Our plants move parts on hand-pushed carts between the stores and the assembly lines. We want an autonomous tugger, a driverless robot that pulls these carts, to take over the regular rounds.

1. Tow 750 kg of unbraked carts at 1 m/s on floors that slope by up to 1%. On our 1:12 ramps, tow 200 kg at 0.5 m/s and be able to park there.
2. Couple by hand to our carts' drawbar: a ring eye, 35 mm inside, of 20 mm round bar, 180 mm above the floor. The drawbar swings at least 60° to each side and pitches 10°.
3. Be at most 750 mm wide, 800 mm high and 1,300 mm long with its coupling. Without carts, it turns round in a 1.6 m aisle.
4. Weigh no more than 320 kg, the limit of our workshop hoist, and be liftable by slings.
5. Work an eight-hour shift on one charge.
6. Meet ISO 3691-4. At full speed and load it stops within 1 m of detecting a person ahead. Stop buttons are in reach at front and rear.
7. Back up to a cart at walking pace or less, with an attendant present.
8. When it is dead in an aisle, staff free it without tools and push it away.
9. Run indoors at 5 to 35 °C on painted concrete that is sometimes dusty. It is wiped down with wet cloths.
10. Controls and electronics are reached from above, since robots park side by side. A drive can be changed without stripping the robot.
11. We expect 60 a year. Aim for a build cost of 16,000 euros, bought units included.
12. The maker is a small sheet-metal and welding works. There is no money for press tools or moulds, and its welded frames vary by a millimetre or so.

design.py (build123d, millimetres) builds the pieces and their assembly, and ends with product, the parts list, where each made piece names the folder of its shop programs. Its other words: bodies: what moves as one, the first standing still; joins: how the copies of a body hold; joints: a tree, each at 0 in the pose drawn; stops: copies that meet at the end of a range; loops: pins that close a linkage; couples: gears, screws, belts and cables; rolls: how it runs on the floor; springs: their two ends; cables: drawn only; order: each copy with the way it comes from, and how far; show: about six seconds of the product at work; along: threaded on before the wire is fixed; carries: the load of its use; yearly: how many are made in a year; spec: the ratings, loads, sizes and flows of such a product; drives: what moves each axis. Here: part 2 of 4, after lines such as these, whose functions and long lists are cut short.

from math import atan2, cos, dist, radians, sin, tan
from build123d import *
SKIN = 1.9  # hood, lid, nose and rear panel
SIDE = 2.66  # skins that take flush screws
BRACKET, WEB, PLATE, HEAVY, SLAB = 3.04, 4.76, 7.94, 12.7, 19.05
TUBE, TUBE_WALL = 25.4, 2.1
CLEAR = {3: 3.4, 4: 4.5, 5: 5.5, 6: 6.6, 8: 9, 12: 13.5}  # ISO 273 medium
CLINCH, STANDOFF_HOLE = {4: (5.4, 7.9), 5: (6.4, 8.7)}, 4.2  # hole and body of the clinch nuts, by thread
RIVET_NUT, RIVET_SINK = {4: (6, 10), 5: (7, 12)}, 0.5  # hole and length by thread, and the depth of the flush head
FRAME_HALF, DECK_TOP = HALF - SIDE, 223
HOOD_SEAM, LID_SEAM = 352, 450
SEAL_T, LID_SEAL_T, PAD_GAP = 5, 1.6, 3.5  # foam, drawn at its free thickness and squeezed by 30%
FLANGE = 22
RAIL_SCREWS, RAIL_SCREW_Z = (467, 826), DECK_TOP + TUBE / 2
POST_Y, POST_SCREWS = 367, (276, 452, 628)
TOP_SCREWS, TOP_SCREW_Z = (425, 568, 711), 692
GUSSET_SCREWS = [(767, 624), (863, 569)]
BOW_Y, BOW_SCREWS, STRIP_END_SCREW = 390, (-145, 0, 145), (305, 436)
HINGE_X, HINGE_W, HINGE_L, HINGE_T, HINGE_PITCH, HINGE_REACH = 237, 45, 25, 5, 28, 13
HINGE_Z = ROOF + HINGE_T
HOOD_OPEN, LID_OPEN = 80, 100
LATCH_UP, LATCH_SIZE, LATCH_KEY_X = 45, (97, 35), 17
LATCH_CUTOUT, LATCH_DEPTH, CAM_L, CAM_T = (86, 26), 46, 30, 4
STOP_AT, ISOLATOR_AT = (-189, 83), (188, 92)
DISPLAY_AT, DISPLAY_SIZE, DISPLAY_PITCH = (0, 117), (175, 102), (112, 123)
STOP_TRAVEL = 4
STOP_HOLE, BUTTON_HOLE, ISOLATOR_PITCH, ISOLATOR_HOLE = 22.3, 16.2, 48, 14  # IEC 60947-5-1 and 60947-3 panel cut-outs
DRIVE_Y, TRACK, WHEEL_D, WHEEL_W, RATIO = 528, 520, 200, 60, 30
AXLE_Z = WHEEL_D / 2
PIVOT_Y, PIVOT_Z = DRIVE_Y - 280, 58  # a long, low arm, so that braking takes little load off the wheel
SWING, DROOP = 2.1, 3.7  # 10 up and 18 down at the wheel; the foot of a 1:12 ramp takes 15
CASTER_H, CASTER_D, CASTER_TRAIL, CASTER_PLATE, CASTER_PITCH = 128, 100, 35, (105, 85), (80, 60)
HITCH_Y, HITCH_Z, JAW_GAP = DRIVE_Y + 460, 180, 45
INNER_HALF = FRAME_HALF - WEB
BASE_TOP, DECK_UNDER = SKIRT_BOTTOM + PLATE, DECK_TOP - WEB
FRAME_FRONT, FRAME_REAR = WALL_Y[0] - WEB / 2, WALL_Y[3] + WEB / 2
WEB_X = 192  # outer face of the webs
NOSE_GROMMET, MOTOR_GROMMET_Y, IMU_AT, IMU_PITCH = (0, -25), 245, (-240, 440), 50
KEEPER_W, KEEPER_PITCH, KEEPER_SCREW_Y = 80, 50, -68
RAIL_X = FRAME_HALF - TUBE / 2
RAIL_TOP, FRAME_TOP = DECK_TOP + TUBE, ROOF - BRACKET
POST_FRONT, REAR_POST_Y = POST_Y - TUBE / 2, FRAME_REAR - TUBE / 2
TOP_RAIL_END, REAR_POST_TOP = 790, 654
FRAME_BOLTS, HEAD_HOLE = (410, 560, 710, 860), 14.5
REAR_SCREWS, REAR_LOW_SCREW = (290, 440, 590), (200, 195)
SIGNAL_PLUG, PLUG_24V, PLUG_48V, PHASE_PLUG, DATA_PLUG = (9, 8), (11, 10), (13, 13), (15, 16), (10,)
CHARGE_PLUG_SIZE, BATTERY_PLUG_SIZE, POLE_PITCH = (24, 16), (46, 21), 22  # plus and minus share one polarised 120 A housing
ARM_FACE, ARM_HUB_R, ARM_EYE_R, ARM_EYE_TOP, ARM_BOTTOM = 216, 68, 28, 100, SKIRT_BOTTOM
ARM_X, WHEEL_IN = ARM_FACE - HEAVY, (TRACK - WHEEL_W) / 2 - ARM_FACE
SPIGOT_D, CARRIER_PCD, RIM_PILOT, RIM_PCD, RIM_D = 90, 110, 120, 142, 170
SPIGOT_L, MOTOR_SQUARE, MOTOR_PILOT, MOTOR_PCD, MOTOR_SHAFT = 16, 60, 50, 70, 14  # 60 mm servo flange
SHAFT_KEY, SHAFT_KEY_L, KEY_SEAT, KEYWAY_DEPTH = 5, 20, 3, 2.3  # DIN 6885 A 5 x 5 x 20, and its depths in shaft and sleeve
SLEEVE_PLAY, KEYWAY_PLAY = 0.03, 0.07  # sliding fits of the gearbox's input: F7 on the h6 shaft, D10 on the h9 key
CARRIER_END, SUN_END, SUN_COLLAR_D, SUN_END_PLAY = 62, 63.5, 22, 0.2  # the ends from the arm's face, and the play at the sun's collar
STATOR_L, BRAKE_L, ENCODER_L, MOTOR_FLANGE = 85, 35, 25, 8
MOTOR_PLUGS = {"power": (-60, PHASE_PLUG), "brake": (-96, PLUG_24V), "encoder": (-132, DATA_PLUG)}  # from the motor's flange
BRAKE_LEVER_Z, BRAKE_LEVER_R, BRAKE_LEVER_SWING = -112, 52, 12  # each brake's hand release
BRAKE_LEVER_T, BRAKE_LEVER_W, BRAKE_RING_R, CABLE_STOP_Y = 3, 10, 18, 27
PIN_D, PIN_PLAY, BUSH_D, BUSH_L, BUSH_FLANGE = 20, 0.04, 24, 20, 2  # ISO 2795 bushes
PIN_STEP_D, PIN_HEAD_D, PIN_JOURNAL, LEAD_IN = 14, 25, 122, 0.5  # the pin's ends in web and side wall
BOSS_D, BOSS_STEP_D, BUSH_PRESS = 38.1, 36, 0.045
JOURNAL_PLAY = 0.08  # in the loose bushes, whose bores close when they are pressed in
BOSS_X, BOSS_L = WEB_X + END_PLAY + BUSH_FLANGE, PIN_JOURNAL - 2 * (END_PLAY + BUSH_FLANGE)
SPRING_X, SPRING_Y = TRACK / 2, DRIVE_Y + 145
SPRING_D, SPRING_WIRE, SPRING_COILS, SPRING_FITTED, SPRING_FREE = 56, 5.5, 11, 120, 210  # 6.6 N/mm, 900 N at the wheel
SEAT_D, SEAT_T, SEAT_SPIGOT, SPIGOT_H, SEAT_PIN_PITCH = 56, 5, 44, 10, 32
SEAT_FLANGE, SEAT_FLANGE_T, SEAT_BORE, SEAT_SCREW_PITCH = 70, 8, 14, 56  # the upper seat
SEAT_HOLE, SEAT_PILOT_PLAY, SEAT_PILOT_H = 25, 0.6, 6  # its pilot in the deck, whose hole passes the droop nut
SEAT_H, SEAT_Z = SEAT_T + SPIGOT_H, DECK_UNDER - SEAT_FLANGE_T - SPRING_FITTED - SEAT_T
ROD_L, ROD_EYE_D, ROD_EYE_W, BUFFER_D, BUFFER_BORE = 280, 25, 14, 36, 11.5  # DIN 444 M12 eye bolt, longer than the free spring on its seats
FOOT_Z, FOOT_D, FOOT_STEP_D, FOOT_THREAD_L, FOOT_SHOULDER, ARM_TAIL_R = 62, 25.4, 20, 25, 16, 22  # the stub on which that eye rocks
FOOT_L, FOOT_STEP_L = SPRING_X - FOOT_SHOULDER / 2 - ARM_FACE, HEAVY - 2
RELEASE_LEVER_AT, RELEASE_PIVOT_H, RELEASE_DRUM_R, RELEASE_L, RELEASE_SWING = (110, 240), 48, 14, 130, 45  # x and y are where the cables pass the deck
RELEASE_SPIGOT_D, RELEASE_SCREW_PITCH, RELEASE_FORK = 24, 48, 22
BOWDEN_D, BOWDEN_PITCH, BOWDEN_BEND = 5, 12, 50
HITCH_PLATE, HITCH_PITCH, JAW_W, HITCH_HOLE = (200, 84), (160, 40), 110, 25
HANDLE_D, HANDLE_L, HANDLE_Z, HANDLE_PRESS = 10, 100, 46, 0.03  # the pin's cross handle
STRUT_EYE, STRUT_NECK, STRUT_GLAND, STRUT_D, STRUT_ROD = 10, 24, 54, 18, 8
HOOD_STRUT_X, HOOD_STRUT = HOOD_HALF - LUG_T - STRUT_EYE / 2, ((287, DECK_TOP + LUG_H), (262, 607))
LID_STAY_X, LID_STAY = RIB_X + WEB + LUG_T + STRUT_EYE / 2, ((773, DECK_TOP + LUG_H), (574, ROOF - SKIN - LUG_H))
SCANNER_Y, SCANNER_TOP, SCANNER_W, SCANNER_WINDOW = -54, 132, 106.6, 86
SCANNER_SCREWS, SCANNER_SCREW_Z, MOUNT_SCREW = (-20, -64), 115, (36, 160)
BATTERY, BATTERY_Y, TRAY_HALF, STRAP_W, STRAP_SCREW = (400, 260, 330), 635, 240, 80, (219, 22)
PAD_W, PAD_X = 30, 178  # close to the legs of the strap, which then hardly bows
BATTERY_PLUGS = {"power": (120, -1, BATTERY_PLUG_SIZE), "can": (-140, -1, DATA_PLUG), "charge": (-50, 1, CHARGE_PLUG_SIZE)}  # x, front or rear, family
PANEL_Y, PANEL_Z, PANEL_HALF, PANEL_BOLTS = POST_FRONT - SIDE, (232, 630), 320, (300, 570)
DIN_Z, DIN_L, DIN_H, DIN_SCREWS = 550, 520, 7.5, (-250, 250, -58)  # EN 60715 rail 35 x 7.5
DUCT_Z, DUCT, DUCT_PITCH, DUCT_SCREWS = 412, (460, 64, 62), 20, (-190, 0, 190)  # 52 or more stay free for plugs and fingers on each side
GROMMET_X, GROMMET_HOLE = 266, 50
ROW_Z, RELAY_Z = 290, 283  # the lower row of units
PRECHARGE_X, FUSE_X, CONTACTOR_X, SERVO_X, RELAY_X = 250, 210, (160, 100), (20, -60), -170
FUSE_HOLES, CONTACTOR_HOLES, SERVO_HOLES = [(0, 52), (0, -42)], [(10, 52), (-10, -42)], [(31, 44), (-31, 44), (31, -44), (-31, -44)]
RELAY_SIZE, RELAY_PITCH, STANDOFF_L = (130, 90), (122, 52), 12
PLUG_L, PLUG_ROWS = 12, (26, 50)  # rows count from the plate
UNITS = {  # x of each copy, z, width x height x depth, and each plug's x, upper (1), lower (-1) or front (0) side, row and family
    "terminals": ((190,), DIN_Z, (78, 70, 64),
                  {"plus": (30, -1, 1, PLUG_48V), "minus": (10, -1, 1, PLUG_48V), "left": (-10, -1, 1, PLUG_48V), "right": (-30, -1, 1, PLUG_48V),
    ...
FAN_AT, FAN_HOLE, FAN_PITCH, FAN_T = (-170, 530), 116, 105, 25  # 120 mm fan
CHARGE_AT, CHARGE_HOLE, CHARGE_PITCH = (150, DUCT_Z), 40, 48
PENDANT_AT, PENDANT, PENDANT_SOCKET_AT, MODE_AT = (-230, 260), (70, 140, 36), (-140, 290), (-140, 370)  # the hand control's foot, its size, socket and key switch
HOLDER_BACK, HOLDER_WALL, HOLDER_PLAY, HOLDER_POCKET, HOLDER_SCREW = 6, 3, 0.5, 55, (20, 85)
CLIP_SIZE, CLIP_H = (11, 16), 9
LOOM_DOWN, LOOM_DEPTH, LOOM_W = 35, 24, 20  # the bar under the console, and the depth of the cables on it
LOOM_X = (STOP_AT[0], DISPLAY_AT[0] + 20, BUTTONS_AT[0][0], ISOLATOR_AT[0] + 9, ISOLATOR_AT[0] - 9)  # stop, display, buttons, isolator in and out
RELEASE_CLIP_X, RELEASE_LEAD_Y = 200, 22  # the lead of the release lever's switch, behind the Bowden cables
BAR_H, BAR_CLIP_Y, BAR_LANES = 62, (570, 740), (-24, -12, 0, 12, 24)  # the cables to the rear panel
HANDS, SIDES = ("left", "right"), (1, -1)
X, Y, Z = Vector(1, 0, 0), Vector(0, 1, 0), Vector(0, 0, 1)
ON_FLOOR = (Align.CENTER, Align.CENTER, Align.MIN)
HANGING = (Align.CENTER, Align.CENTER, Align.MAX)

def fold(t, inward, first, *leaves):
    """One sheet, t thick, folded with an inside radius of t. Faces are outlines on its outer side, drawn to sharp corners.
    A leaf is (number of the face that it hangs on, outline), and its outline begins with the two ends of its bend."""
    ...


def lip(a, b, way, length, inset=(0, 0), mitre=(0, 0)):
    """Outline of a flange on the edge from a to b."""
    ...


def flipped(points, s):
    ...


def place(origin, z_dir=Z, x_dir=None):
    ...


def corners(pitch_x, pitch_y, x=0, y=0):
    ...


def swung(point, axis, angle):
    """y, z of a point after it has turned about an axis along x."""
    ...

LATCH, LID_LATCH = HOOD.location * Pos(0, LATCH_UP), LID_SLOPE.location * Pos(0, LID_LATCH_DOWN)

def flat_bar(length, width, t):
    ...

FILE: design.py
# ================================================================ Upper frame of square tube
def tube(start, end, *rows, bolts=()):
    """Square tube along z. A row of seats for rivet nuts is (thread, side, [(across, along), ...]). A bolt's head passes the upper wall and clamps the lower."""
    with BuildPart() as p:
        with BuildSketch(Plane.XY.offset(start)):
            RectangleRounded(TUBE, TUBE, 3)
            RectangleRounded(TUBE - 2 * TUBE_WALL, TUBE - 2 * TUBE_WALL, 3 - TUBE_WALL, mode=Mode.SUBTRACT)
        extrude(amount=end - start)
        for d, side, spots in rows:
            r = RIVET_NUT[d][0] / 2
            with Locations([place(side * TUBE / 2 + (Y if side.X else X) * across + Z * along, side) for across, along in spots]):
                CounterSinkHole(r, r + RIVET_SINK, TUBE_WALL + 1, 90)
        for along in bolts:
            with Locations(place(Z * along - Y * TUBE / 2, -Y)):
                CounterBoreHole(CLEAR[8] / 2, HEAD_HOLE / 2, TUBE / 2, TUBE)
    return p.part


def lower_rail(s):
    return tube(POST_FRONT, FRAME_REAR, (4, s * X, [(0, y) for y in RAIL_SCREWS]), bolts=FRAME_BOLTS)


def make_lower_rail_left():
    return lower_rail(1)


def make_lower_rail_right():
    return lower_rail(-1)


def top_rail(s):
    return tube(POST_FRONT, TOP_RAIL_END, (4, s * X, [(FRAME_TOP - TUBE / 2 - TOP_SCREW_Z, y) for y in TOP_SCREWS]),
                (5, -Y, [(s * (STRIP_END_SCREW[0] - RAIL_X), STRIP_END_SCREW[1])]))


def make_top_rail_left():
    return top_rail(1)


def make_top_rail_right():
    return top_rail(-1)


def front_post(s):
    return tube(RAIL_TOP, FRAME_TOP - TUBE, (4, s * X, [(0, z) for z in POST_SCREWS]), (5, -Y, [(0, z) for z in PANEL_BOLTS]))


def make_front_post_left():
    return front_post(1)


def make_front_post_right():
    return front_post(-1)


def make_rear_post():
    return tube(RAIL_TOP, REAR_POST_TOP, (5, Y, [(0, z) for z in REAR_SCREWS]))


def make_roof_tube():
    return tube(TUBE - FRAME_HALF, FRAME_HALF - TUBE, (5, X, [(0, x) for x in BOW_SCREWS]))


def make_rear_tube():  # ties the gussets, and keeps the cam of the lid's latch
    return tube(-INNER_HALF, INNER_HALF)


BAR_X, BAR_Y = TUBE - FRAME_HALF + BRACKET, (POST_Y - 6, REAR_POST_Y + 6)


def make_cable_bar():
    return flat_bar(BAR_Y[1] - BAR_Y[0], BAR_H, BRACKET)


def make_gusset():
    (front, high), (back, low), post = *GUSSET_SCREWS, FRAME_REAR - TUBE
    with BuildPart() as p:
        with BuildSketch():
            Polygon((front - 22, high - 12), (back - 18, low - 25), (post, low - 25), (post, REAR_POST_TOP + 8), (TOP_RAIL_END, FRAME_TOP - 4),
                    (TOP_RAIL_END, FRAME_TOP - TUBE), (front - 22, FRAME_TOP - TUBE), align=None)
            with Locations(GUSSET_SCREWS):
                Circle(2, mode=Mode.SUBTRACT)
        extrude(amount=WEB)
    return p.part


# ================================================================ Swing arm and suspension
def turned(*profile):
    """A solid of revolution about z from its half section (r, z)."""
    with BuildPart() as p:
        with BuildSketch(Plane.XZ):
            Polygon(*profile, align=None)
        revolve(axis=Axis.Z)
    return p.part


def ring(bore, outside, height):
    with BuildPart() as p:
        Cylinder(outside / 2, height, align=ON_FLOOR)
        Hole(bore / 2)
    return p.part


def make_arm_plate():
    tail = SPRING_Y + ARM_TAIL_R
    with BuildPart() as p:
        with BuildSketch() as s:
            Polygon((PIVOT_Y - ARM_EYE_R, ARM_BOTTOM), (DRIVE_Y + ARM_HUB_R, ARM_BOTTOM),
                    (tail, FOOT_Z - ARM_TAIL_R + 2), (tail, FOOT_Z + ARM_TAIL_R),
                    (DRIVE_Y + 45, AXLE_Z + ARM_HUB_R), (DRIVE_Y - 45, AXLE_Z + ARM_HUB_R), (PIVOT_Y - ARM_EYE_R, ARM_EYE_TOP), align=None)
            fillet(s.vertices(), 12)
            with Locations((PIVOT_Y, PIVOT_Z)):
                Circle(BOSS_STEP_D / 2 + 0.15, mode=Mode.SUBTRACT)
            with Locations((SPRING_Y, FOOT_Z)):
                Circle(FOOT_STEP_D / 2 + 0.15, mode=Mode.SUBTRACT)
        extrude(amount=HEAVY)
        with Locations((DRIVE_Y, AXLE_Z, HEAVY)):
            Hole(SPIGOT_D / 2)
            with PolarLocations(CARRIER_PCD / 2, 6):
                Hole(CLEAR[8] / 2)
    return p.part


def make_arm_boss():
    r, step, bore, shoulder = BOSS_D / 2, BOSS_STEP_D / 2, BUSH_D / 2, ARM_FACE - BOSS_X
    return turned((bore, 0), (step - 1, 0), (step, 1), (step, shoulder), (r, shoulder), (r, BOSS_L - 1), (r - 1, BOSS_L), (bore, BOSS_L))


def make_arm_foot():
    r, step, floor = FOOT_D / 2, FOOT_STEP_D / 2, FOOT_L - FOOT_THREAD_L
    return turned((0, -FOOT_STEP_L), (step - 1, -FOOT_STEP_L), (step, 1 - FOOT_STEP_L), (step, 0), (r, 0), (r, FOOT_L - 1), (r - 1, FOOT_L),
                  (5, FOOT_L), (5, floor), (0, floor))


PIN_L, PIN_STEP_L, PIN_THREAD_L, PIN_FILLET = FRAME_HALF - WEB_X - 0.8, WEB - 0.5, 22, 0.6


def make_pivot_pin():  # the arm runs between the web and its head; the thread in the head takes a puller
    r, floor = (PIN_D - JOURNAL_PLAY) / 2, PIN_THREAD_L - PIN_STEP_L
    step, head = ((d - PIN_PLAY) / 2 for d in (PIN_STEP_D, PIN_HEAD_D))
    with BuildPart() as p:
        add(turned((4, -PIN_STEP_L), (step - LEAD_IN, -PIN_STEP_L), (step, LEAD_IN - PIN_STEP_L), (step, 0), (r - 0.8, 0), (r, 0.8), (r, PIN_JOURNAL),
                   (head - 0.3, PIN_JOURNAL), (head, PIN_JOURNAL + 0.3), (head, PIN_L - LEAD_IN), (head - LEAD_IN, PIN_L),
                   (4, PIN_L), (4, PIN_L - PIN_THREAD_L), (0, PIN_L - PIN_THREAD_L), (0, floor), (4, floor)))
        for z in (0, PIN_JOURNAL):  # the root of each shoulder
            fillet(p.edges().filter_by(GeomType.CIRCLE).filter_by_position(Axis.Z, z - 0.1, z + 0.1).sort_by(SortBy.RADIUS)[0], PIN_FILLET)
    return p.part


def make_upper_seat():  # z = 0 lies against the deck, the spigot points away from it
    bore, pilot, r, spigot, end = SEAT_BORE / 2, (SEAT_HOLE - SEAT_PILOT_PLAY) / 2, SEAT_FLANGE / 2, SEAT_SPIGOT / 2, SEAT_FLANGE_T + SPIGOT_H
    with BuildPart() as p:
        add(turned((bore, -SEAT_PILOT_H), (pilot - 1, -SEAT_PILOT_H), (pilot, 1 - SEAT_PILOT_H), (pilot, 0), (r - 0.5, 0), (r, 0.5), (r, SEAT_FLANGE_T),
                   (spigot, SEAT_FLANGE_T), (spigot, end - 1), (spigot - 1, end), (bore + 1, end), (bore, end - 1)))
        with GridLocations(0, SEAT_SCREW_PITCH, 1, 2):
            Hole(3)
    return p.part


def make_lower_seat():
    r, spigot = SEAT_D / 2, SEAT_SPIGOT / 2
    with BuildPart() as p:
        add(turned((6, 0), (r - 0.5, 0), (r, 0.5), (r, SEAT_T), (spigot, SEAT_T), (spigot, SEAT_H - 1), (spigot - 1, SEAT_H), (6, SEAT_H)))
        with GridLocations(SEAT_PIN_PITCH, 0, 2, 1):  # for a pin spanner, to set the preload
            Hole(2.5)
    return p.part


def make_spring():
    return ring(SPRING_D - 2 * SPRING_WIRE, SPRING_D, SPRING_FITTED)


def make_spring_rod():  # it rocks on the arm's foot, and so stays upright within 0.3 degrees
    with BuildPart() as p:
        Cylinder(ROD_EYE_D / 2, ROD_EYE_W, rotation=(0, 90, 0))
        Cylinder(6, ROD_L, align=ON_FLOOR)
        Cylinder(6.04, ROD_EYE_W, rotation=(0, 90, 0), mode=Mode.SUBTRACT)
    return p.part


def meets(level, angle):
    """Height on the spring rod of the face that meets the upper seat at that level, with the arm swung by angle."""
    return FOOT_Z + dist(swung((SPRING_Y, FOOT_Z), (PIVOT_Y, PIVOT_Z), angle), (SPRING_Y, level))


BUFFER_TOP, DROOP_NUT_Z = meets(DECK_UNDER - SEAT_FLANGE_T - SPIGOT_H, SWING), meets(DECK_UNDER + SEAT_PILOT_H, -DROOP) + 0.15


def make_bump_stop():
    return ring(BUFFER_BORE, BUFFER_D, BUFFER_TOP - SEAT_Z - SEAT_H)


def make_pivot_bush():
    r, end = (BUSH_D + BUSH_PRESS) / 2, BUSH_FLANGE - BUSH_L
    return turned((PIN_D / 2, BUSH_FLANGE - LEAD_IN), (PIN_D / 2 + LEAD_IN, BUSH_FLANGE), (BUSH_D / 2 + 2, BUSH_FLANGE), (BUSH_D / 2 + 2, 0), (r, 0),
                  (r, end + LEAD_IN), (r - LEAD_IN, end), (PIN_D / 2 + LEAD_IN, end), (PIN_D / 2, end + LEAD_IN))


# ================================================================ Drive unit, bought. z runs outward from the arm's face, x is up
def plug(spot, size=SIGNAL_PLUG, code=0):
    """A socket with its plug, which has a key against turning over and a rib in the place that its code gives; the cable leaves along z."""
    w, h, a = size[0], size[-1], radians(135 + 30 * code)
    reach = w / 2 if size == DATA_PLUG else 1 / max(abs(cos(a)) / (w / 2), abs(sin(a)) / (h / 2))
    with BuildPart() as p:
        for grow, length in ((3, 3), (0, PLUG_L)):
            if size == DATA_PLUG:
                Cylinder((w + grow) / 2, length, align=ON_FLOOR)
            else:
                Box(w + grow, h + grow, length, align=ON_FLOOR)
        with Locations((0, h / 2, 0)):
            Box(3, 2, PLUG_L - 4, align=ON_FLOOR)
        with Locations((reach * cos(a), reach * sin(a), 0)):
            Box(1.6, 1.6, PLUG_L - 4, align=ON_FLOOR)
    return p.part.moved(spot)


def motor_socket(name):
    return place((MOTOR_SQUARE / 2, 0, MOTOR_PLUGS[name][0]), X)


def motor_case(top, length, bore, lead):
    with BuildPart() as p:
        with BuildSketch(Plane.XY.offset(top)):
            RectangleRounded(MOTOR_SQUARE, MOTOR_SQUARE, 4)
            with PolarLocations(MOTOR_PCD / 2 + 4, 4, 45):
                Circle(10, mode=Mode.SUBTRACT)
            Circle(bore / 2, mode=Mode.SUBTRACT)
        extrude(amount=-length)
        add(plug(motor_socket(lead), MOTOR_PLUGS[lead][1]))
    return p.part


def make_motor_stator():
    with BuildPart() as p:
        with BuildSketch():
            RectangleRounded(MOTOR_SQUARE, MOTOR_SQUARE, 4)
            with PolarLocations(MOTOR_PCD / 2, 4, 45):
                Circle(CLEAR[5] / 2, mode=Mode.SUBTRACT)
        extrude(amount=-MOTOR_FLANGE)
        Cylinder(MOTOR_PILOT / 2, 3, align=ON_FLOOR)
        Hole(MOTOR_SHAFT / 2 + 0.05)
        add(motor_case(-MOTOR_FLANGE, STATOR_L - MOTOR_FLANGE, 31, "power"))
    return p.part


def make_motor_brake():  # with a cable stop on each side of its release lever, so that one motor serves left and right
    top, swing = MOTOR_SQUARE / 2, radians(BRAKE_LEVER_SWING)
    ear = [(top - 2, 13), (top + 16, CABLE_STOP_Y - 6), (BRAKE_LEVER_R + 6, CABLE_STOP_Y - 6), (BRAKE_LEVER_R + 6, CABLE_STOP_Y), (top + 14, CABLE_STOP_Y), (top - 2, 18)]
    with BuildPart() as p:
        add(motor_case(-STATOR_L, BRAKE_L, MOTOR_SHAFT + 0.1, "brake"))
        with BuildSketch(Plane.XY.offset(BRAKE_LEVER_Z)):
            Polygon(*ear[::-1], align=None)
            mirror(about=Plane.XZ)
        extrude(amount=5, both=True)
        with BuildSketch(Plane.XY.offset(BRAKE_LEVER_Z)):
            Circle(BRAKE_RING_R + 0.05)
            Rectangle(top, 2 * top * tan(swing) + BRAKE_LEVER_W / cos(swing) + 0.1, align=(Align.MIN, Align.CENTER))
        extrude(amount=BRAKE_LEVER_T / 2 + 0.05, both=True, mode=Mode.SUBTRACT)
        with Locations(place((BRAKE_LEVER_R, 0, BRAKE_LEVER_Z), Y)):
            Hole(BOWDEN_D / 2 + 0.5)
    return p.part


def make_brake_lever():  # turned either way, its ramps lift the armature; the brake's springs turn it back
    with BuildPart() as p:
        with BuildSketch():
            Circle(BRAKE_RING_R)
            with Locations((BRAKE_LEVER_R / 2, 0)):
                SlotCenterToCenter(BRAKE_LEVER_R, BRAKE_LEVER_W)
            Circle(MOTOR_SHAFT / 2 + 1, mode=Mode.SUBTRACT)
            with Locations((BRAKE_LEVER_R, 0)):  # for the cable's clevis
                Circle(2, mode=Mode.SUBTRACT)
        extrude(amount=BRAKE_LEVER_T / 2, both=True)
    return p.part


def make_motor_encoder():
    with BuildPart() as p:
        add(motor_case(-STATOR_L - BRAKE_L, ENCODER_L, MOTOR_SHAFT + 1, "encoder"))
        with Locations((0, 0, -STATOR_L - BRAKE_L - ENCODER_L)):
            Cylinder(MOTOR_SHAFT, 5, align=ON_FLOOR)
    return p.part


def make_motor_rotor():
    r, tail = MOTOR_SHAFT / 2, 10 - STATOR_L - BRAKE_L - ENCODER_L
    with BuildPart() as p:
        add(turned((0, 30), (r, 30), (r, -MOTOR_FLANGE - 0.2), (15, -MOTOR_FLANGE - 0.2), (15, 0.2 - STATOR_L), (r, 0.2 - STATOR_L), (r, tail), (0, tail)))
        chamfer(p.edges().filter_by(GeomType.CIRCLE).sort_by(Axis.Z)[-1], LEAD_IN)
        with BuildSketch(Plane.YZ.offset(r - KEY_SEAT)):  # the key, whose round end leads it into the keyway
            with Locations((0, 18)):
                SlotOverall(SHAFT_KEY_L, SHAFT_KEY, rotation=90)
        extrude(amount=SHAFT_KEY)
    return p.part


def make_gearbox_carrier():
    with BuildPart() as p:
        add(turned((MOTOR_PILOT / 2, -SPIGOT_L), (SPIGOT_D / 2 - 1, -SPIGOT_L), (SPIGOT_D / 2 - 0.02, 1 - SPIGOT_L), (SPIGOT_D / 2 - 0.02, 0), (64, 0), (64, 12),
                   (40, 12), (40, 22), (35, 22), (35, CARRIER_END), (9.05, CARRIER_END), (9.05, 20.2), (13, 20.2), (13, 3.5 - SPIGOT_L), (MOTOR_PILOT / 2, 3.5 - SPIGOT_L)))
        with PolarLocations(CARRIER_PCD / 2, 6, 30):
            Hole(4, 12)
        with Locations((0, 0, -SPIGOT_L)), PolarLocations(MOTOR_PCD / 2, 4, 45):
            Hole(2.5, 15)
    return p.part


def make_gearbox_sun():  # the two planetary stages between sun and hub are left undrawn
    bore, mouth, floor = (MOTOR_SHAFT + SLEEVE_PLAY) / 2, 4 - SPIGOT_L, 15
    with BuildPart() as p:
        add(turned((bore, mouth + LEAD_IN), (bore + LEAD_IN, mouth), (12, mouth), (12, 20), (9, 20), (9, SUN_END), (0, SUN_END), (0, floor), (bore, floor)))
        with Locations((0, 0, SUN_END)):  # the ring that keeps the sun in the carrier, as a collar
            Cylinder(SUN_COLLAR_D / 2, SUN_END - CARRIER_END - SUN_END_PLAY, align=HANGING)
        with BuildSketch(Plane.XY.offset(mouth)):  # keyway
            Rectangle(MOTOR_SHAFT / 2 + KEYWAY_DEPTH, SHAFT_KEY + KEYWAY_PLAY, align=(Align.MIN, Align.CENTER))
        extrude(amount=floor - mouth, mode=Mode.SUBTRACT)
    return p.part

def make_gearbox_hub():
    flange, end = WHEEL_IN + 12, WHEEL_IN + WHEEL_W - 2
    with BuildPart() as p:
        add(turned((50.03, WHEEL_IN), (80, WHEEL_IN), (80, flange), (RIM_PILOT / 2, flange), (RIM_PILOT / 2, end - 2), (RIM_PILOT / 2 - 2, end), (0, end), (0, 64),
                   (50.03, 64), (50.03, 43.9), (46, 43.9), (46, 38.1), (50.03, 38.1)))
        with PolarLocations(RIM_PCD / 2, 8):
            Hole(4)
    return p.part


def make_hub_bearing():  # 71914 angular contact
    return ring(70, 100, 16)


def make_hub_seal():
    return turned((40, 0), (50, 0), (50, 7), (48, 7), (48, 2), (42, 2), (42, 6), (40, 6))


def make_wheel_rim():
    end = WHEEL_IN + WHEEL_W
    with BuildPart() as p:
        add(turned((80.5, WHEEL_IN), (RIM_D / 2, WHEEL_IN), (RIM_D / 2, end), (RIM_PILOT / 2 + 0.02, end),
                   (RIM_PILOT / 2 + 0.02, WHEEL_IN + 12), (80.5, WHEEL_IN + 12)))
        with Locations((0, 0, end)), PolarLocations(RIM_PCD / 2, 8):
            CounterBoreHole(CLEAR[8] / 2, 7, 9)
    return p.part


def make_tyre():
    with BuildPart() as p:
        add(ring(RIM_D, WHEEL_D, WHEEL_W))
        fillet(p.edges().filter_by(GeomType.CIRCLE).sort_by(SortBy.RADIUS)[-2:], 5)
    return p.part


# ================================================================ Release lever, bought. z = 0 is the deck, where its cables go down
RELEASE_PIVOT = Vector(0, RELEASE_DRUM_R, RELEASE_PIVOT_H)
RELEASE_PLUG = place((RELEASE_FORK / 2 + 4, RELEASE_LEAD_Y, CLIP_H), X)


def make_release_base():
    with BuildPart() as p:
        with BuildSketch():
            with Locations((0, 8)):
                RectangleRounded(RELEASE_SCREW_PITCH + 14, 48, 5)
        extrude(amount=3)
        with BuildSketch(Plane.YZ) as s:
            Polygon((-10, 3), (30, 3), (RELEASE_PIVOT.Y + 12, RELEASE_PIVOT_H + 12), (RELEASE_PIVOT.Y - 12, RELEASE_PIVOT_H + 12), align=None)
            fillet(s.vertices().group_by(Axis.Y)[-1], 8)
        extrude(amount=RELEASE_FORK / 2 + 4, both=True)
        with Locations((0, 0, 3)):
            Box(RELEASE_FORK, 100, 100, align=ON_FLOOR, mode=Mode.SUBTRACT)
        with Locations(RELEASE_PIVOT):
            Cylinder(4, RELEASE_FORK, rotation=(0, 90, 0))
        Cylinder(RELEASE_SPIGOT_D / 2, WEB + 3, align=HANGING)  # takes the adjusters of both sheaths
        with Locations((0, 0, 3)):
            with GridLocations(BOWDEN_PITCH, 0, 2, 1):
                Hole(BOWDEN_D / 2 + 0.5, 20)
            with GridLocations(RELEASE_SCREW_PITCH, 0, 2, 1):
                Hole(CLEAR[4] / 2, 3)
        add(plug(RELEASE_PLUG))
    return p.part


def make_release_handle():  # about its pivot
    with BuildPart() as p:
        Cylinder(RELEASE_DRUM_R, RELEASE_FORK - 0.2, rotation=(0, 90, 0))
        with Locations(place((0, 0, 0), -Y)):
            Box(6, 12, RELEASE_L - 70, align=ON_FLOOR)
            with Locations((0, 0, RELEASE_L - 80)):
                Cylinder(10, 80, align=ON_FLOOR)
        fillet(p.edges().sort_by(Axis.Y)[0], 5)
        Cylinder(4.05, RELEASE_FORK, rotation=(0, 90, 0), mode=Mode.SUBTRACT)
    return p.part


# ================================================================ Casters, bought
CASTER_AXLE = Vector(0, CASTER_TRAIL, CASTER_D / 2 - CASTER_H)


def make_caster_plate():
    with BuildPart() as p:
        with BuildSketch():
            RectangleRounded(*CASTER_PLATE, 8)
            with GridLocations(*CASTER_PITCH, 2, 2):
                Circle(CLEAR[8] / 2, mode=Mode.SUBTRACT)
        extrude(amount=-4)
        add(turned((0, -4), (34, -4), (34, -10), (32, -12), (8, -12), (8, -20.2), (14, -20.2), (14, -24), (0, -24)))
    return p.part


def make_caster_fork():
    y, z = CASTER_AXLE.Y, CASTER_AXLE.Z
    with BuildPart() as p:
        with BuildSketch(Plane.YZ) as s:
            Polygon((-26, -14), (y - 8, z - 12), (y + 16, z - 12), (y + 10, z + 26), (26, -14), align=None)
            fillet(s.vertices().group_by(Axis.Y)[0], 10)
        extrude(amount=21, both=True)
        with Locations((0, 0, -20)):
            Box(34, 200, 200, align=HANGING, mode=Mode.SUBTRACT)
            Cylinder(34, 8, align=ON_FLOOR)
        Hole(8.05, 24)
        with Locations(CASTER_AXLE):
            Cylinder(6, 42, rotation=(0, 90, 0))
            with GridLocations(47, 0, 2, 1):
                Cylinder(9, 5, rotation=(0, 90, 0))
    return p.part


def make_caster_wheel():
    r = CASTER_D / 2
    return turned((6.05, -16.8), (14, -16.8), (16, -6), (r - 14, -6), (r - 12, -16), (r - 3, -16), (r, -12), (r, 12), (r - 3, 16), (r - 12, 16), (r - 14, 6),
                  (16, 6), (14, 16.8), (6.05, 16.8))


# ================================================================ Hitch
JAW_REACH, HITCH_PIN_D = HITCH_Y - FRAME_REAR - HEAVY, HITCH_HOLE - 0.4
CLIP_D, CLIP_BALL, CLIP_PLAY = 6, 0.6, 3.4  # the linch pin and its detent; its play under the lower jaw takes up the weldment's scatter and the coating
HITCH_PIN_L, CLIP_DOWN = JAW_GAP + 2 * HEAVY + 22, JAW_GAP + 2 * HEAVY + CLIP_PLAY + CLIP_BALL + CLIP_D / 2


def make_hitch_plate():
    with BuildPart() as p:
        with BuildSketch():
            RectangleRounded(*HITCH_PLATE, 8)
            with GridLocations(*HITCH_PITCH, 2, 2):
                Circle(CLEAR[12] / 2, mode=Mode.SUBTRACT)
        extrude(amount=HEAVY)
    return p.part


def make_hitch_jaw():
    with BuildPart() as p:
        with BuildSketch() as s:
            Polygon((-JAW_W / 2, -JAW_REACH), (JAW_W / 2, -JAW_REACH), (34, 38), (-34, 38), align=None)
            fillet(s.vertices().group_by(Axis.Y)[-1], 25)
            Circle(HITCH_HOLE / 2, mode=Mode.SUBTRACT)
        extrude(amount=HEAVY)
    return p.part


HITCH_HEAD = [(18, 0), (18, 7), (17, 8), (12, 8), (12, HANDLE_Z + 11), (11, HANDLE_Z + 12)]  # collar and stem: r, z


def make_hitch_pin():
    r = HITCH_PIN_D / 2
    with BuildPart() as p:
        add(turned((0, -HITCH_PIN_L), (r - 3, -HITCH_PIN_L), (r, 8 - HITCH_PIN_L), (r, 0), *HITCH_HEAD, (0, HITCH_HEAD[-1][1])))
        with Locations(place((0, 0, -CLIP_DOWN), X)):
            Hole(CLIP_D / 2 + 0.1)
        with Locations(place((0, 0, HANDLE_Z), X)):
            Hole((HANDLE_D - HANDLE_PRESS) / 2)
    return p.part


def make_hitch_handle():  # ISO 2338
    r = HANDLE_D / 2
    return turned((0, 0), (r - 1, 0), (r, 1), (r, HANDLE_L - 1), (r - 1, HANDLE_L), (0, HANDLE_L))


def make_linch_pin():
    r, reach = CLIP_D / 2, HITCH_PIN_D / 2 + 6
    with BuildPart() as p:
        add(turned((0, -reach - 8), (r - 1, -reach - 8), (r, -reach - 5), (r, -reach + 3), (r + CLIP_BALL, -reach + 4), (r, -reach + 5.5), (r, reach - 5.5),
                   (r + 0.5, reach - 5.5), (r + 0.5, reach + 8), (0, reach + 8)))
        with Locations((0, 0, reach + 16)):
            Torus(11, 1.5, rotation=(0, 90, 0))
    return p.part


# ================================================================ Brackets
def make_latch_keeper():
    tip, knee = ((LATCH * Pos(0, -down, BRACKET - LATCH_DEPTH)).position for down in (14, CAM_L + 8))
    heel, w = Vector(0, knee.Y, DECK_TOP), X * KEEPER_W / 2
    with BuildPart() as p:
        add(fold(BRACKET, Y, [knee + w, knee - w, heel - w, heel + w], (0, [knee + w, knee - w, tip - w, tip + w]),
                 (0, lip(heel + w, heel - w, Y, KEEPER_SCREW_Y + 12 - heel.Y))))
        with BuildSketch(Plane.XY.offset(DECK_TOP)):
            with Locations([(s * KEEPER_PITCH / 2, KEEPER_SCREW_Y) for s in SIDES]):
                SlotOverall(9, CLEAR[4], rotation=90)  # to set the squeeze of the seal
        extrude(amount=BRACKET, mode=Mode.SUBTRACT)
    return p.part


def make_scanner_bracket():
    half, low, high, front = SCANNER_W / 2 + BRACKET, SCANNER_SCREW_Z - 14, MOUNT_SCREW[1] + 14, SCANNER_SCREWS[1] - 12
    arm = [(half, FRAME_FRONT, high), (half, FRAME_FRONT, low), (half, front, low), (half, front, SCANNER_TOP), (half, FRAME_FRONT - 20, high)]
    with BuildPart() as p:
        add(fold(BRACKET, -Y, arm[:2] + flipped(arm[1::-1], -1), *((0, flipped(arm, s)) for s in SIDES)))
        with BuildSketch(Plane.YZ):
            with Locations((SCANNER_SCREWS[0], SCANNER_SCREW_Z)):
                Circle(CLEAR[5] / 2)
            with Locations((SCANNER_SCREWS[1], SCANNER_SCREW_Z)):  # to level the scan plane
                SlotOverall(10, CLEAR[5], rotation=90)
        extrude(amount=half, both=True, mode=Mode.SUBTRACT)
        with Locations([place((s * MOUNT_SCREW[0], FRAME_FRONT, MOUNT_SCREW[1]), Y) for s in SIDES]):
            Hole(CLEAR[6] / 2, BRACKET)
    return p.part


def make_battery_tray():
    half = BATTERY[1] / 2 + SIDE + 1
    edges = [[(k * TRAY_HALF, s * half, 0) for k in SIDES] for s in SIDES]
    with BuildPart() as p:
        add(fold(SIDE, Z, edges[0] + edges[1][::-1], *((0, lip(*edge, Z, 30)) for edge in edges)))
        with GridLocations(2 * STRAP_SCREW[0], 2 * STRAP_SCREW[1], 2, 2):
            Hole(CLEAR[6] / 2, SIDE)
    return p.part


def make_battery_strap():
    x, top = BATTERY[0] / 2 + SIDE + 1, BATTERY[2] + PAD_GAP + SIDE
    shoulder, ankle = ([(x, s * STRAP_W / 2, z) for s in SIDES] for z in (top, SIDE))
    legs = [(0, flipped(shoulder + ankle[::-1], s)) for s in SIDES]
    feet = [(k, flipped(lip(*ankle, X, TRAY_HALF - x), s)) for k, s in enumerate(SIDES, 1)]
    with BuildPart() as p:
        add(fold(SIDE, -Z, shoulder + flipped(shoulder[::-1], -1), *legs, *feet))
        with GridLocations(2 * STRAP_SCREW[0], 2 * STRAP_SCREW[1], 2, 2):
            Hole(CLEAR[6] / 2, SIDE)
    return p.part


def make_battery_pad():
    return flat_bar(PAD_W, STRAP_W - 10, SEAL_T)


UNIT_SCREWS = [(x + dx, ROW_Z + dz) for xs, holes in (((PRECHARGE_X, FUSE_X), FUSE_HOLES), (CONTACTOR_X, CONTACTOR_HOLES), (SERVO_X, SERVO_HOLES))
               for x in xs for dx, dz in holes]
TRACK_SCREWS = [*((x, DIN_Z) for x in DIN_SCREWS), *((x, DUCT_Z) for x in DUCT_SCREWS)]
PANEL_BOLT_SPOTS = [(s * RAIL_X, z) for s in SIDES for z in PANEL_BOLTS]
RELAY_SCREWS = corners(*RELAY_PITCH, RELAY_X, RELAY_Z)


def make_electrical_plate():
    edges = [[(s * PANEL_HALF, z, 0) for s in SIDES] for z in PANEL_Z]
    inset = PANEL_HALF - FRAME_HALF + TUBE + 2 * SIDE  # the flanges pass between the posts
    with BuildPart() as p:
        add(fold(SIDE, -Z, edges[0] + edges[1][::-1], *((0, lip(*edge, -Z, FLANGE, (inset, inset))) for edge in edges)))
        for d, spots in {CLINCH[4][0]: UNIT_SCREWS + TRACK_SCREWS, STANDOFF_HOLE: RELAY_SCREWS, CLEAR[5]: PANEL_BOLT_SPOTS,
                         GROMMET_HOLE: [(s * GROMMET_X, DUCT_Z) for s in SIDES]}.items():
            with Locations(spots):
                Hole(d / 2, SIDE)
    return p.part


# ================================================================ Hinges, latch and struts, bought
def hinge_leaf(s):
    """The leaf that lies toward s * y: the fixed one (1) has the outer knuckles and the pin."""
    knuckle, middle = HINGE_T - 0.2, HINGE_W / 3
    with BuildPart() as p:
        with BuildSketch():
            with Locations((0, s * (HINGE_L + HINGE_T) / 2)):
                RectangleRounded(HINGE_W, HINGE_L - HINGE_T, 2)
        extrude(amount=HINGE_T)
        with Locations([(k * middle, 0, HINGE_T) for k in (SIDES if s > 0 else (0,))]):
            Cylinder(knuckle, middle - 0.2, rotation=(0, 90, 0))
            with Locations((0, s * HINGE_T * 0.75, 0)):
                Box(middle - 0.2, HINGE_T * 1.5, HINGE_T, align=HANGING)
        with Locations((0, 0, HINGE_T)):
            Cylinder(2 if s > 0 else 2.05, HINGE_W - 2, rotation=(0, 90, 0), mode=Mode.ADD if s > 0 else Mode.SUBTRACT)
        with Locations([(k * HINGE_PITCH / 2, s * HINGE_REACH, HINGE_T) for k in SIDES]):
            CounterSinkHole(CLEAR[5] / 2, 5.6, HINGE_T, 90)
    return p.part


def make_hinge_fixed_leaf():
    return hinge_leaf(1)


def make_hinge_moving_leaf():
    return hinge_leaf(-1)


def make_latch_housing():
    with BuildPart() as p:
        with BuildSketch():
            RectangleRounded(*LATCH_SIZE, 4)
        with BuildSketch(Plane.XY.offset(7)):
            with Locations((6, 0)):
                RectangleRounded(LATCH_SIZE[0] - 18, LATCH_SIZE[1] - 12, 4)
        loft()
        with BuildSketch():
            RectangleRounded(LATCH_CUTOUT[0] - 0.4, LATCH_CUTOUT[1] - 0.4, 3)
        extrude(amount=-18)
        with Locations((LATCH_KEY_X, 0)):
            Cylinder(8, LATCH_DEPTH - 4, align=HANGING)
            Hole(4.05)
    return p.part


def make_latch_handle():
    with BuildPart() as p:
        with BuildSketch(Plane.XY.offset(7)) as s:
            with Locations((-12, 0)):
                Rectangle(78, 22)
            fillet(s.vertices().group_by(Axis.X)[0], 10)
            fillet(s.vertices().group_by(Axis.X)[-1], 4)
        extrude(amount=4)
        with Locations((0, 0, 7)):
            Cylinder(4, LATCH_DEPTH + 7, align=HANGING)
        with Locations((0, 0, -LATCH_DEPTH)):
            Box(5.6, 5.6, CAM_T - 0.3, align=HANGING)
            Hole(2, 12)
        with Locations((0, 0, 11)):
            Hole(10, 2)
        with Locations((-54, 0, 15)):  # thumb scoop
            Sphere(9, mode=Mode.SUBTRACT)
    return p.part


def make_latch_lock():
    with BuildPart() as p:
        Cylinder(10, 3, align=ON_FLOOR)
        chamfer(p.edges().sort_by(Axis.Z)[-1], 0.6)
        with Locations((0, 0, 3)):
            Box(1.6, 9, 2, align=HANGING, mode=Mode.SUBTRACT)
    return p.part


def make_latch_cam():
    ramp = 2.2  # draws the hood onto its seal
    with BuildPart() as p:
        with BuildSketch(Plane.XY.offset(-ramp)) as s:
            with Locations((0, (10 - CAM_L) / 2)):
                RectangleRounded(20, CAM_L + 10, 7)
        extrude(s.sketch, amount=ramp - CAM_T)
        extrude(s.sketch, amount=ramp, taper=67)
        Box(5.7, 5.7, CAM_T, align=HANGING, mode=Mode.SUBTRACT)
    return p.part


def make_latch_clamp():
    with BuildPart() as p:
        Box(30, LATCH_CUTOUT[1] + 6, 20, align=HANGING)
        Box(30, LATCH_CUTOUT[1] + 1, 18, align=HANGING, mode=Mode.SUBTRACT)
        Hole(BUTTON_HOLE / 2)
    return p.part


def strut_eye():
    with BuildPart() as p:
        Cylinder(8, STRUT_EYE - 0.2, rotation=(0, 90, 0))
        Cylinder(STRUT_ROD / 2, STRUT_NECK, align=ON_FLOOR)
        Cylinder(4.05, STRUT_EYE, rotation=(0, 90, 0), mode=Mode.SUBTRACT)
    return p.part


def strut_tube(length):
    r, end = STRUT_D / 2, length - STRUT_GLAND
    with BuildPart() as p:
        add(strut_eye())
        add(turned((0, STRUT_NECK), (r - 1, STRUT_NECK), (r, STRUT_NECK + 1), (r, end + 9), (r - 1, end + 10), (STRUT_ROD / 2 + 0.05, end + 10),
                   (STRUT_ROD / 2 + 0.05, end), (r - 1.5, end), (r - 1.5, STRUT_NECK + 6), (0, STRUT_NECK + 6)))
    return p.part


def strut_rod(stroke):
    piston = STRUT_GLAND + stroke
    with BuildPart() as p:
        add(strut_eye())
        add(turned((0, STRUT_NECK), (STRUT_ROD / 2, STRUT_NECK), (STRUT_ROD / 2, piston), (STRUT_D / 2 - 1.55, piston),
                   (STRUT_D / 2 - 1.55, piston + 10), (0, piston + 10)))
    return p.part


HOOD_STROKE = dist(HOOD_STRUT[0], swung(HOOD_STRUT[1], (HOOD_SEAM, HINGE_Z), -HOOD_OPEN)) - dist(*HOOD_STRUT)
LID_STROKE = dist(LID_STAY[0], swung(LID_STAY[1], (LID_SEAM, HINGE_Z), LID_OPEN)) - dist(*LID_STAY)


def make_gas_spring_tube():
    return strut_tube(dist(*HOOD_STRUT))


def make_gas_spring_rod():
    return strut_rod(HOOD_STROKE)


def make_lid_stay_tube():
    return strut_tube(dist(*LID_STAY))


def make_lid_stay_rod():
    return strut_rod(LID_STROKE)


# ================================================================ Controls and sensors, bought. z = 0 is the face of the panel
STOP_SEAT = 2  # the floor of the collar's bore


def make_stop_collar():
    return turned((7.05, -16), (11, -16), (11, 1), (13, 1), (13, 7), (12, 8), (10.95, 8), (10.95, STOP_SEAT), (7.05, STOP_SEAT))


def make_stop_head():
    with BuildPart() as p:
        with BuildSketch(Plane.XZ):
            with BuildLine():
                Polyline((0, 30), (0, -12), (7, -12), (7, STOP_SEAT + STOP_TRAVEL), (10.9, STOP_SEAT + STOP_TRAVEL), (10.9, 19),
                         (19, 21), (20, 22), (20, 25), (18.5, 27))
                ThreePointArc((18.5, 27), (9, 29.3), (0, 30))
            make_face()
        revolve(axis=Axis.Z)
    return p.part


def make_stop_disc():
    return ring(STOP_HOLE, 60, 1)


STOP_PLUGS = [place((0, 16, SKIN - LOOM_DEPTH), Y), place((0, 0, -46), -Z)]


def make_stop_block():
    with BuildPart() as p:
        Cylinder(16, 12, align=HANGING)
        with Locations((0, 0, -12)):
            Box(30, 32, 34, align=HANGING)
        Hole(11, 18)
        add([plug(spot, code=k) for k, spot in enumerate(STOP_PLUGS)])
    return p.part


BUTTON_L = 38


def make_button():
    return turned((0, 5), (5.5, 5), (6, 4), (8, 4), (9.5, 2), (9.5, 0), (8, 0), (8, -24), (6.5, -24), (6.5, -BUTTON_L), (0, -BUTTON_L))


def make_isolator_plate():
    with BuildPart() as p:
        with BuildSketch():
            RectangleRounded(66, 66, 4)
        extrude(amount=7)
        chamfer(p.edges().group_by(Axis.Z)[-1], 1)
        Cylinder(22, 14, align=ON_FLOOR)  # collar under the knob
        Hole(4.05)
        with GridLocations(ISOLATOR_PITCH, ISOLATOR_PITCH, 2, 2):
            Hole(2, 5.5)
    return p.part


def make_isolator_knob():
    with BuildPart() as p:
        add(turned((0, -1.6), (6, -1.6), (6, -0.1), (4, -0.1), (4, 14), (19, 14), (19, 15), (26, 17), (26, 27), (25, 28), (20, 28), (19, 20), (0, 20)))
        Box(5.6, 5.6, 18, align=HANGING)  # square shaft into the switch
        with Locations((0, 0, 15)), PolarLocations(28, 12):
            Cylinder(4, 10, align=ON_FLOOR, mode=Mode.SUBTRACT)
        with BuildSketch(Plane.XZ) as s:
            Polygon((-10, 20), (28, 20), (30, 37), (-8, 37), align=None)
            fillet(s.vertices().group_by(Axis.Y)[-1], 4)
        extrude(amount=5.5, both=True)
    return p.part


ISOLATOR_PLUGS = [place((x - ISOLATOR_AT[0], 30, SKIN - LOOM_DEPTH), Y) for x in LOOM_X[3:]]


def make_isolator_block():
    with BuildPart() as p:
        Box(60, 60, 4, align=HANGING)
        with GridLocations(ISOLATOR_PITCH, ISOLATOR_PITCH, 2, 2):
            Hole(CLEAR[4] / 2)
        Box(36, 60, 58, align=HANGING)
        Hole(4.1, 20)
        add([plug(spot, PLUG_48V, k) for k, spot in enumerate(ISOLATOR_PLUGS)])
    return p.part


DISPLAY_PLUG, SCREEN = place((LOOM_X[1] - DISPLAY_AT[0], DISPLAY_SIZE[1] / 2, -LOOM_DEPTH), Y), (DISPLAY_SIZE[0] - 10, DISPLAY_SIZE[1] - 8)


def make_display():
    with BuildPart() as p:
        with BuildSketch(Plane.XY.offset(3)):
            RectangleRounded(*DISPLAY_SIZE, 3)
        extrude(amount=-35)
        chamfer(p.edges().group_by(Axis.Z)[-1], 1)
        with BuildSketch(Plane.XY.offset(-SKIN)):
            with GridLocations(DISPLAY_PITCH[0], 0, 2, 1):
                RectangleRounded(18, DISPLAY_PITCH[1] + 16, 4)
            with GridLocations(*DISPLAY_PITCH, 2, 2):
                Circle(2.5, mode=Mode.SUBTRACT)
        extrude(amount=-7)
        with BuildSketch(Plane.XY.offset(3)):
            RectangleRounded(*SCREEN, 2)
        extrude(amount=-2, mode=Mode.SUBTRACT)
        add(plug(DISPLAY_PLUG))
    return p.part


def make_display_glass():
    with BuildPart() as p:
        with BuildSketch():
            RectangleRounded(*SCREEN, 2)
        extrude(amount=1.5)
    return p.part


SCANNER_BODY_H, SCANNER_PLUGS = 40, [place((s * 8, NOSE_GROMMET[1] - SCANNER_Y, 0)) for s in SIDES]


def make_scanner_body():  # hangs upside down from z = 0
    with BuildPart() as p:
        with BuildSketch() as s:
            Polygon((-SCANNER_W / 2, 52), (-SCANNER_W / 2, -22), (-38, -50), (38, -50), (SCANNER_W / 2, -22), (SCANNER_W / 2, 52), align=None)
            fillet(s.vertices(), 8)
        extrude(amount=-SCANNER_BODY_H)
        chamfer(p.edges().group_by(Axis.Z)[0], 2)
        with Locations([place((k * SCANNER_W / 2, y - SCANNER_Y, SCANNER_SCREW_Z - SCANNER_TOP), k * X) for k in SIDES for y in SCANNER_SCREWS]):
            Hole(2.5, 9)
        add([plug(spot, size) for spot, size in zip(SCANNER_PLUGS, (SIGNAL_PLUG, DATA_PLUG))])
    return p.part


def make_scanner_window():
    r = SCANNER_WINDOW / 2
    return turned((0, 0), (r, 0), (r, -10), (r - 7, -34), (r - 7, -38), (r - 9, -40), (0, -40))


IMU_PLUG = place((0, -18, 12), -Y)


def make_imu():
    with BuildPart() as p:
        Box(IMU_PITCH + 12, 36, 3, align=ON_FLOOR)
        Box(IMU_PITCH - 14, 36, 22, align=ON_FLOOR)
        with GridLocations(IMU_PITCH, 0, 2, 1):
            Hole(CLEAR[4] / 2)
        add(plug(IMU_PLUG))
    return p.part


BATTERY_PLACE = Pos(0, BATTERY_Y, DECK_TOP + SIDE)
BATTERY_SOCKETS = {name: place((x, s * BATTERY[1] / 2, DUCT_Z - DECK_TOP - SIDE), s * Y) for name, (x, s, _) in BATTERY_PLUGS.items()}


def make_battery():
    with BuildPart() as p:
        Box(*BATTERY, align=ON_FLOOR)
        fillet(p.edges(), 5)
        with Locations([(s * (BATTERY[0] / 2 - 50), k * (BATTERY[1] / 2 - 45), BATTERY[2]) for s in SIDES for k in SIDES]):  # lifting eyes
            Box(70, 14, 26, align=ON_FLOOR)
            Box(50, 14, 18, align=ON_FLOOR, mode=Mode.SUBTRACT)
        add([plug(spot, BATTERY_PLUGS[name][2]) for name, spot in BATTERY_SOCKETS.items()])
    return p.part


FAN_PLUG = place((0, 60, -12), Y)


def make_fan():
    with BuildPart() as p:
        with BuildSketch():
            RectangleRounded(120, 120, 6)
            Circle(FAN_HOLE / 2 - 1, mode=Mode.SUBTRACT)
            Circle(22)
            with PolarLocations(39, 7):
                Rectangle(44, 12, rotation=20)
            with GridLocations(FAN_PITCH, FAN_PITCH, 2, 2):
                Circle(2, mode=Mode.SUBTRACT)
        extrude(amount=-FAN_T)
        add(plug(FAN_PLUG, PLUG_24V))
    return p.part


def grille(size, t):
    with BuildPart() as p:
        with BuildSketch():
            RectangleRounded(size, size, 6)
            with GridLocations(0, 10, 1, 10):
                SlotOverall(90, 6, mode=Mode.SUBTRACT)
            with GridLocations(FAN_PITCH, FAN_PITCH, 2, 2):
                Circle(CLEAR[4] / 2, mode=Mode.SUBTRACT)
        extrude(amount=t)
    return p.part


def make_fan_filter():
    return grille(124, 8)


def make_finger_guard():
    return grille(120, 2)


CHARGE_DEPTH = 30
CHARGE_PLUG = place((0, 0, -CHARGE_DEPTH), -Z)


def make_charge_socket():
    with BuildPart() as p:
        with BuildSketch(Plane.XY.offset(-SKIN)):
            RectangleRounded(60, 60, 5)
            with GridLocations(CHARGE_PITCH, CHARGE_PITCH, 2, 2):
                Circle(2, mode=Mode.SUBTRACT)
        extrude(amount=-7)
        add(turned((0, -CHARGE_DEPTH), (CHARGE_HOLE / 2 - 0.3, -CHARGE_DEPTH), (CHARGE_HOLE / 2 - 0.3, 12), (16, 12), (16, -4), (0, -4)))
        with Locations((0, 0, -4)), PolarLocations(9, 3, 90):
            Cylinder(3.5, 12, align=ON_FLOOR)
        add(plug(CHARGE_PLUG, CHARGE_PLUG_SIZE))
    return p.part


def make_network_port():
    with BuildPart() as p:
        add(turned((0, 6), (13, 6), (14.5, 4), (14.5, 0), (11, 0), (11, -22), (8, -22), (8, -BUTTON_L), (0, -BUTTON_L)))
        with Locations((0, 0, 6)):  # RJ45
            Box(11.9, 8.3, 14, align=HANGING, mode=Mode.SUBTRACT)
    return p.part


def make_sounder():
    with BuildPart() as p:
        add(turned((0, 14), (13, 14), (15, 12), (15, 0), (11, 0), (11, -22), (9, -22), (9, -BUTTON_L), (0, -BUTTON_L)))
        with Locations((0, 0, 14)), PolarLocations(7, 6):  # sound holes
            Hole(1.5, 4)
    return p.part


def make_antenna():
    return turned((0, 24), (18, 24), (24, 18), (26, 0), (8, 0), (8, -16), (4, -16), (4, -BUTTON_L), (0, -BUTTON_L))


# ================================================================ Hand control, bought. z = 0 is the rear panel, and y points down
PENDANT_MID = HOLDER_BACK + HOLDER_PLAY + PENDANT[2] / 2
PENDANT_FACE, PENDANT_GLAND = PENDANT_MID + PENDANT[2] / 2, place((0, 0, PENDANT_MID), Y)
PENDANT_PLUG = place((0, 22, PENDANT_MID), Y)


def make_pendant():  # y = 0 is its foot
    w, length, depth = PENDANT
    with BuildPart() as p:
        with BuildSketch(Plane.XY.offset(PENDANT_FACE)):
            RectangleRounded(w, length, 10, align=(Align.CENTER, Align.MAX))
        extrude(amount=-depth)
        chamfer(p.edges().filter_by(Axis.Z, reverse=True), 2)
        with Locations((0, -78, PENDANT_FACE)):  # joystick in its boot
            add(turned((0, 0), (15, 0), (13, 4), (4, 10), (4, 14), (8, 17), (8, 21), (6, 23), (0, 23)))
        with Locations((-w / 2, -95, PENDANT_MID)):  # three-position enabling switch
            Box(10, 50, 18)
        with Locations(PENDANT_GLAND):
            Cylinder(6, PLUG_L, align=ON_FLOOR)
    return p.part


def make_pendant_stop():
    return turned((0, 0), (9, 0), (9, 9), (15, 11), (15, 16), (13, 18), (0, 19))


def make_pendant_holder():
    w, depth = PENDANT[0] + 2 * HOLDER_PLAY, PENDANT[2] + 2 * HOLDER_PLAY
    with BuildPart() as p:
        with Locations((0, HOLDER_WALL)):
            Box(w + 2 * HOLDER_WALL, HOLDER_WALL + HOLDER_SCREW[1] + 12, HOLDER_BACK, align=(Align.CENTER, Align.MAX, Align.MIN))
            Box(w + 2 * HOLDER_WALL, HOLDER_WALL + HOLDER_POCKET, HOLDER_BACK + depth + HOLDER_WALL, align=(Align.CENTER, Align.MAX, Align.MIN))
        with Locations((0, 0, HOLDER_BACK)):
            Box(w, HOLDER_POCKET, depth, align=(Align.CENTER, Align.MAX, Align.MIN), mode=Mode.SUBTRACT)
        with Locations((0, 0, PENDANT_MID - 8)):  # the lead comes out through this slot
            Box(16, 2 * HOLDER_POCKET, depth, align=ON_FLOOR, mode=Mode.SUBTRACT)
        with Locations([(s * HOLDER_SCREW[0], -HOLDER_SCREW[1], HOLDER_BACK) for s in SIDES]):
            CounterBoreHole(CLEAR[4] / 2, 4.5, HOLDER_BACK - HOLDER_WALL)
    return p.part


def make_pendant_socket():  # with the pendant's angled plug in it
    with BuildPart() as p:
        add(turned((0, PENDANT_MID + 10), (9, PENDANT_MID + 10), (10, PENDANT_MID + 9), (10, 14), (13, 14), (13, 4), (14.5, 4), (14.5, 0), (11, 0), (11, -22),
                   (8, -22), (8, -BUTTON_L), (0, -BUTTON_L)))
        with Locations(place((0, 0, PENDANT_MID), Y)):
            Cylinder(7, PENDANT_PLUG.position.Y + PLUG_L, align=ON_FLOOR)
    return p.part


def make_mode_switch():
    return turned((7.05, 8), (13, 8), (14.5, 6), (14.5, 0), (11, 0), (11, -22), (9, -22), (9, -BUTTON_L), (0, -BUTTON_L), (0, -16), (8.05, -16), (8.05, -12), (7.05, -12))


def make_mode_key():  # in its barrel
    with BuildPart() as p:
        add(turned((0, 8), (7, 8), (7, -12.05), (8, -12.05), (8, -15.95), (0, -15.95)))
        with BuildSketch(Plane.YZ):
            with Locations((0, 20)):
                Circle(10)
            with Locations((0, 10)):
                Rectangle(8, 8)
        extrude(amount=1.2, both=True)
    return p.part


# ================================================================ Units on the electrical plate, bought. z = 0 is the plate
def unit_socket(kind, name):
    x, side, row, _ = UNITS[kind][3][name]
    _, h, d = UNITS[kind][2]
    return place((x, side * h / 2, PLUG_ROWS[row]), side * Y) if side else place((x, 0, d))


def unit_plugs(kind):
    """Each socket takes the next free code of its family."""
    sizes = [size for *_, size in UNITS[kind][3].values()]
    return [plug(unit_socket(kind, name), size, sizes[:k].count(size)) for k, (name, size) in enumerate(zip(UNITS[kind][3], sizes))]


def rail_unit(kind, ribs):
    w, h, d = UNITS[kind][2]
    with BuildPart() as p:
        with Locations((0, 0, 4)):
            Box(w, h, d - 4, align=ON_FLOOR)
        chamfer(p.edges().group_by(Axis.Z)[-1].filter_by(Axis.X), 5)
        with BuildSketch(Plane.YZ):  # clip foot for the 35 mm rail
            Polygon((-17.6, 4), (-16.9, 5.5), (-16.9, DIN_H - 1), (-17.5, DIN_H - 1), (-17.5, DIN_H), (17.5, DIN_H), (17.5, DIN_H - 1), (16.9, DIN_H - 1),
                    (16.9, 5.5), (17.6, 4), align=None)
        extrude(amount=w, both=True, mode=Mode.SUBTRACT)
        with Locations((0, 0, d)), GridLocations(w / (ribs + 1), 0, ribs, 1):
            Box(min(4, w / (ribs + 1) / 3), h - 16, 8, mode=Mode.SUBTRACT)
        add(unit_plugs(kind))
    return p.part


def flanged_unit(kind, holes, ribs):
    w, h, d = UNITS[kind][2]
    low, high = min(z for _, z in holes) - 6, max(z for _, z in holes) + 6
    with BuildPart() as p:
        with Locations((0, (low + high) / 2)):
            Box(w, high - low, 3, align=ON_FLOOR)
        with Locations(holes):
            Hole(CLEAR[4] / 2)
        Box(w, h, d, align=ON_FLOOR)
        with Locations((0, 0, d)), GridLocations(w / (ribs + 1), 0, ribs, 1):
            Box(4, h, 8, mode=Mode.SUBTRACT)
        add(unit_plugs(kind))
    return p.part


def make_terminals():
    return rail_unit("terminals", 5)


def make_converter():
    return rail_unit("converter", 6)


def make_computer():
    return rail_unit("computer", 12)


def make_radio():
    return rail_unit("radio", 1)


def make_network_switch():
    return rail_unit("switch", 2)


def make_safety_controller():
    return rail_unit("safety", 3)


def make_main_fuse():
    return flanged_unit("fuse", FUSE_HOLES, 1)


def make_precharge_resistor():
    return flanged_unit("precharge", FUSE_HOLES, 3)


def make_contactor():
    return flanged_unit("contactor", CONTACTOR_HOLES, 2)


def make_servo_drive():
    return flanged_unit("servo", SERVO_HOLES, 7)


def make_din_rail():
    with BuildPart() as p:
        with BuildSketch(Plane.YZ):
            half = [(13.5, 0), (13.5, DIN_H - 1), (17.5, DIN_H - 1), (17.5, DIN_H), (12.5, DIN_H), (12.5, 1)]
            Polygon(*half, *[(-y, z) for y, z in half[::-1]], align=None)
        extrude(amount=DIN_L / 2, both=True)
        with Locations([(x, 0) for x in DIN_SCREWS]):
            Hole(CLEAR[4] / 2)
    return p.part


def make_cable_duct():
    length, width, depth = DUCT
    with BuildPart() as p:
        Box(length, width, depth, align=ON_FLOOR)
        with Locations((0, 0, 2)):
            Box(length, width - 4, depth, align=ON_FLOOR, mode=Mode.SUBTRACT)
        with Locations((0, 0, 8)), GridLocations(DUCT_PITCH, 0, length // DUCT_PITCH, 1):
            Box(DUCT_PITCH - 6, width, depth - 14, align=ON_FLOOR, mode=Mode.SUBTRACT)
        with Locations((0, 0, depth - 3)), GridLocations(0, width, 1, 2):  # grooves for the cover
            Box(length, 1.2, 2, mode=Mode.SUBTRACT)
        with Locations([(x, 0) for x in DUCT_SCREWS]):
            Hole(CLEAR[4] / 2)
    return p.part
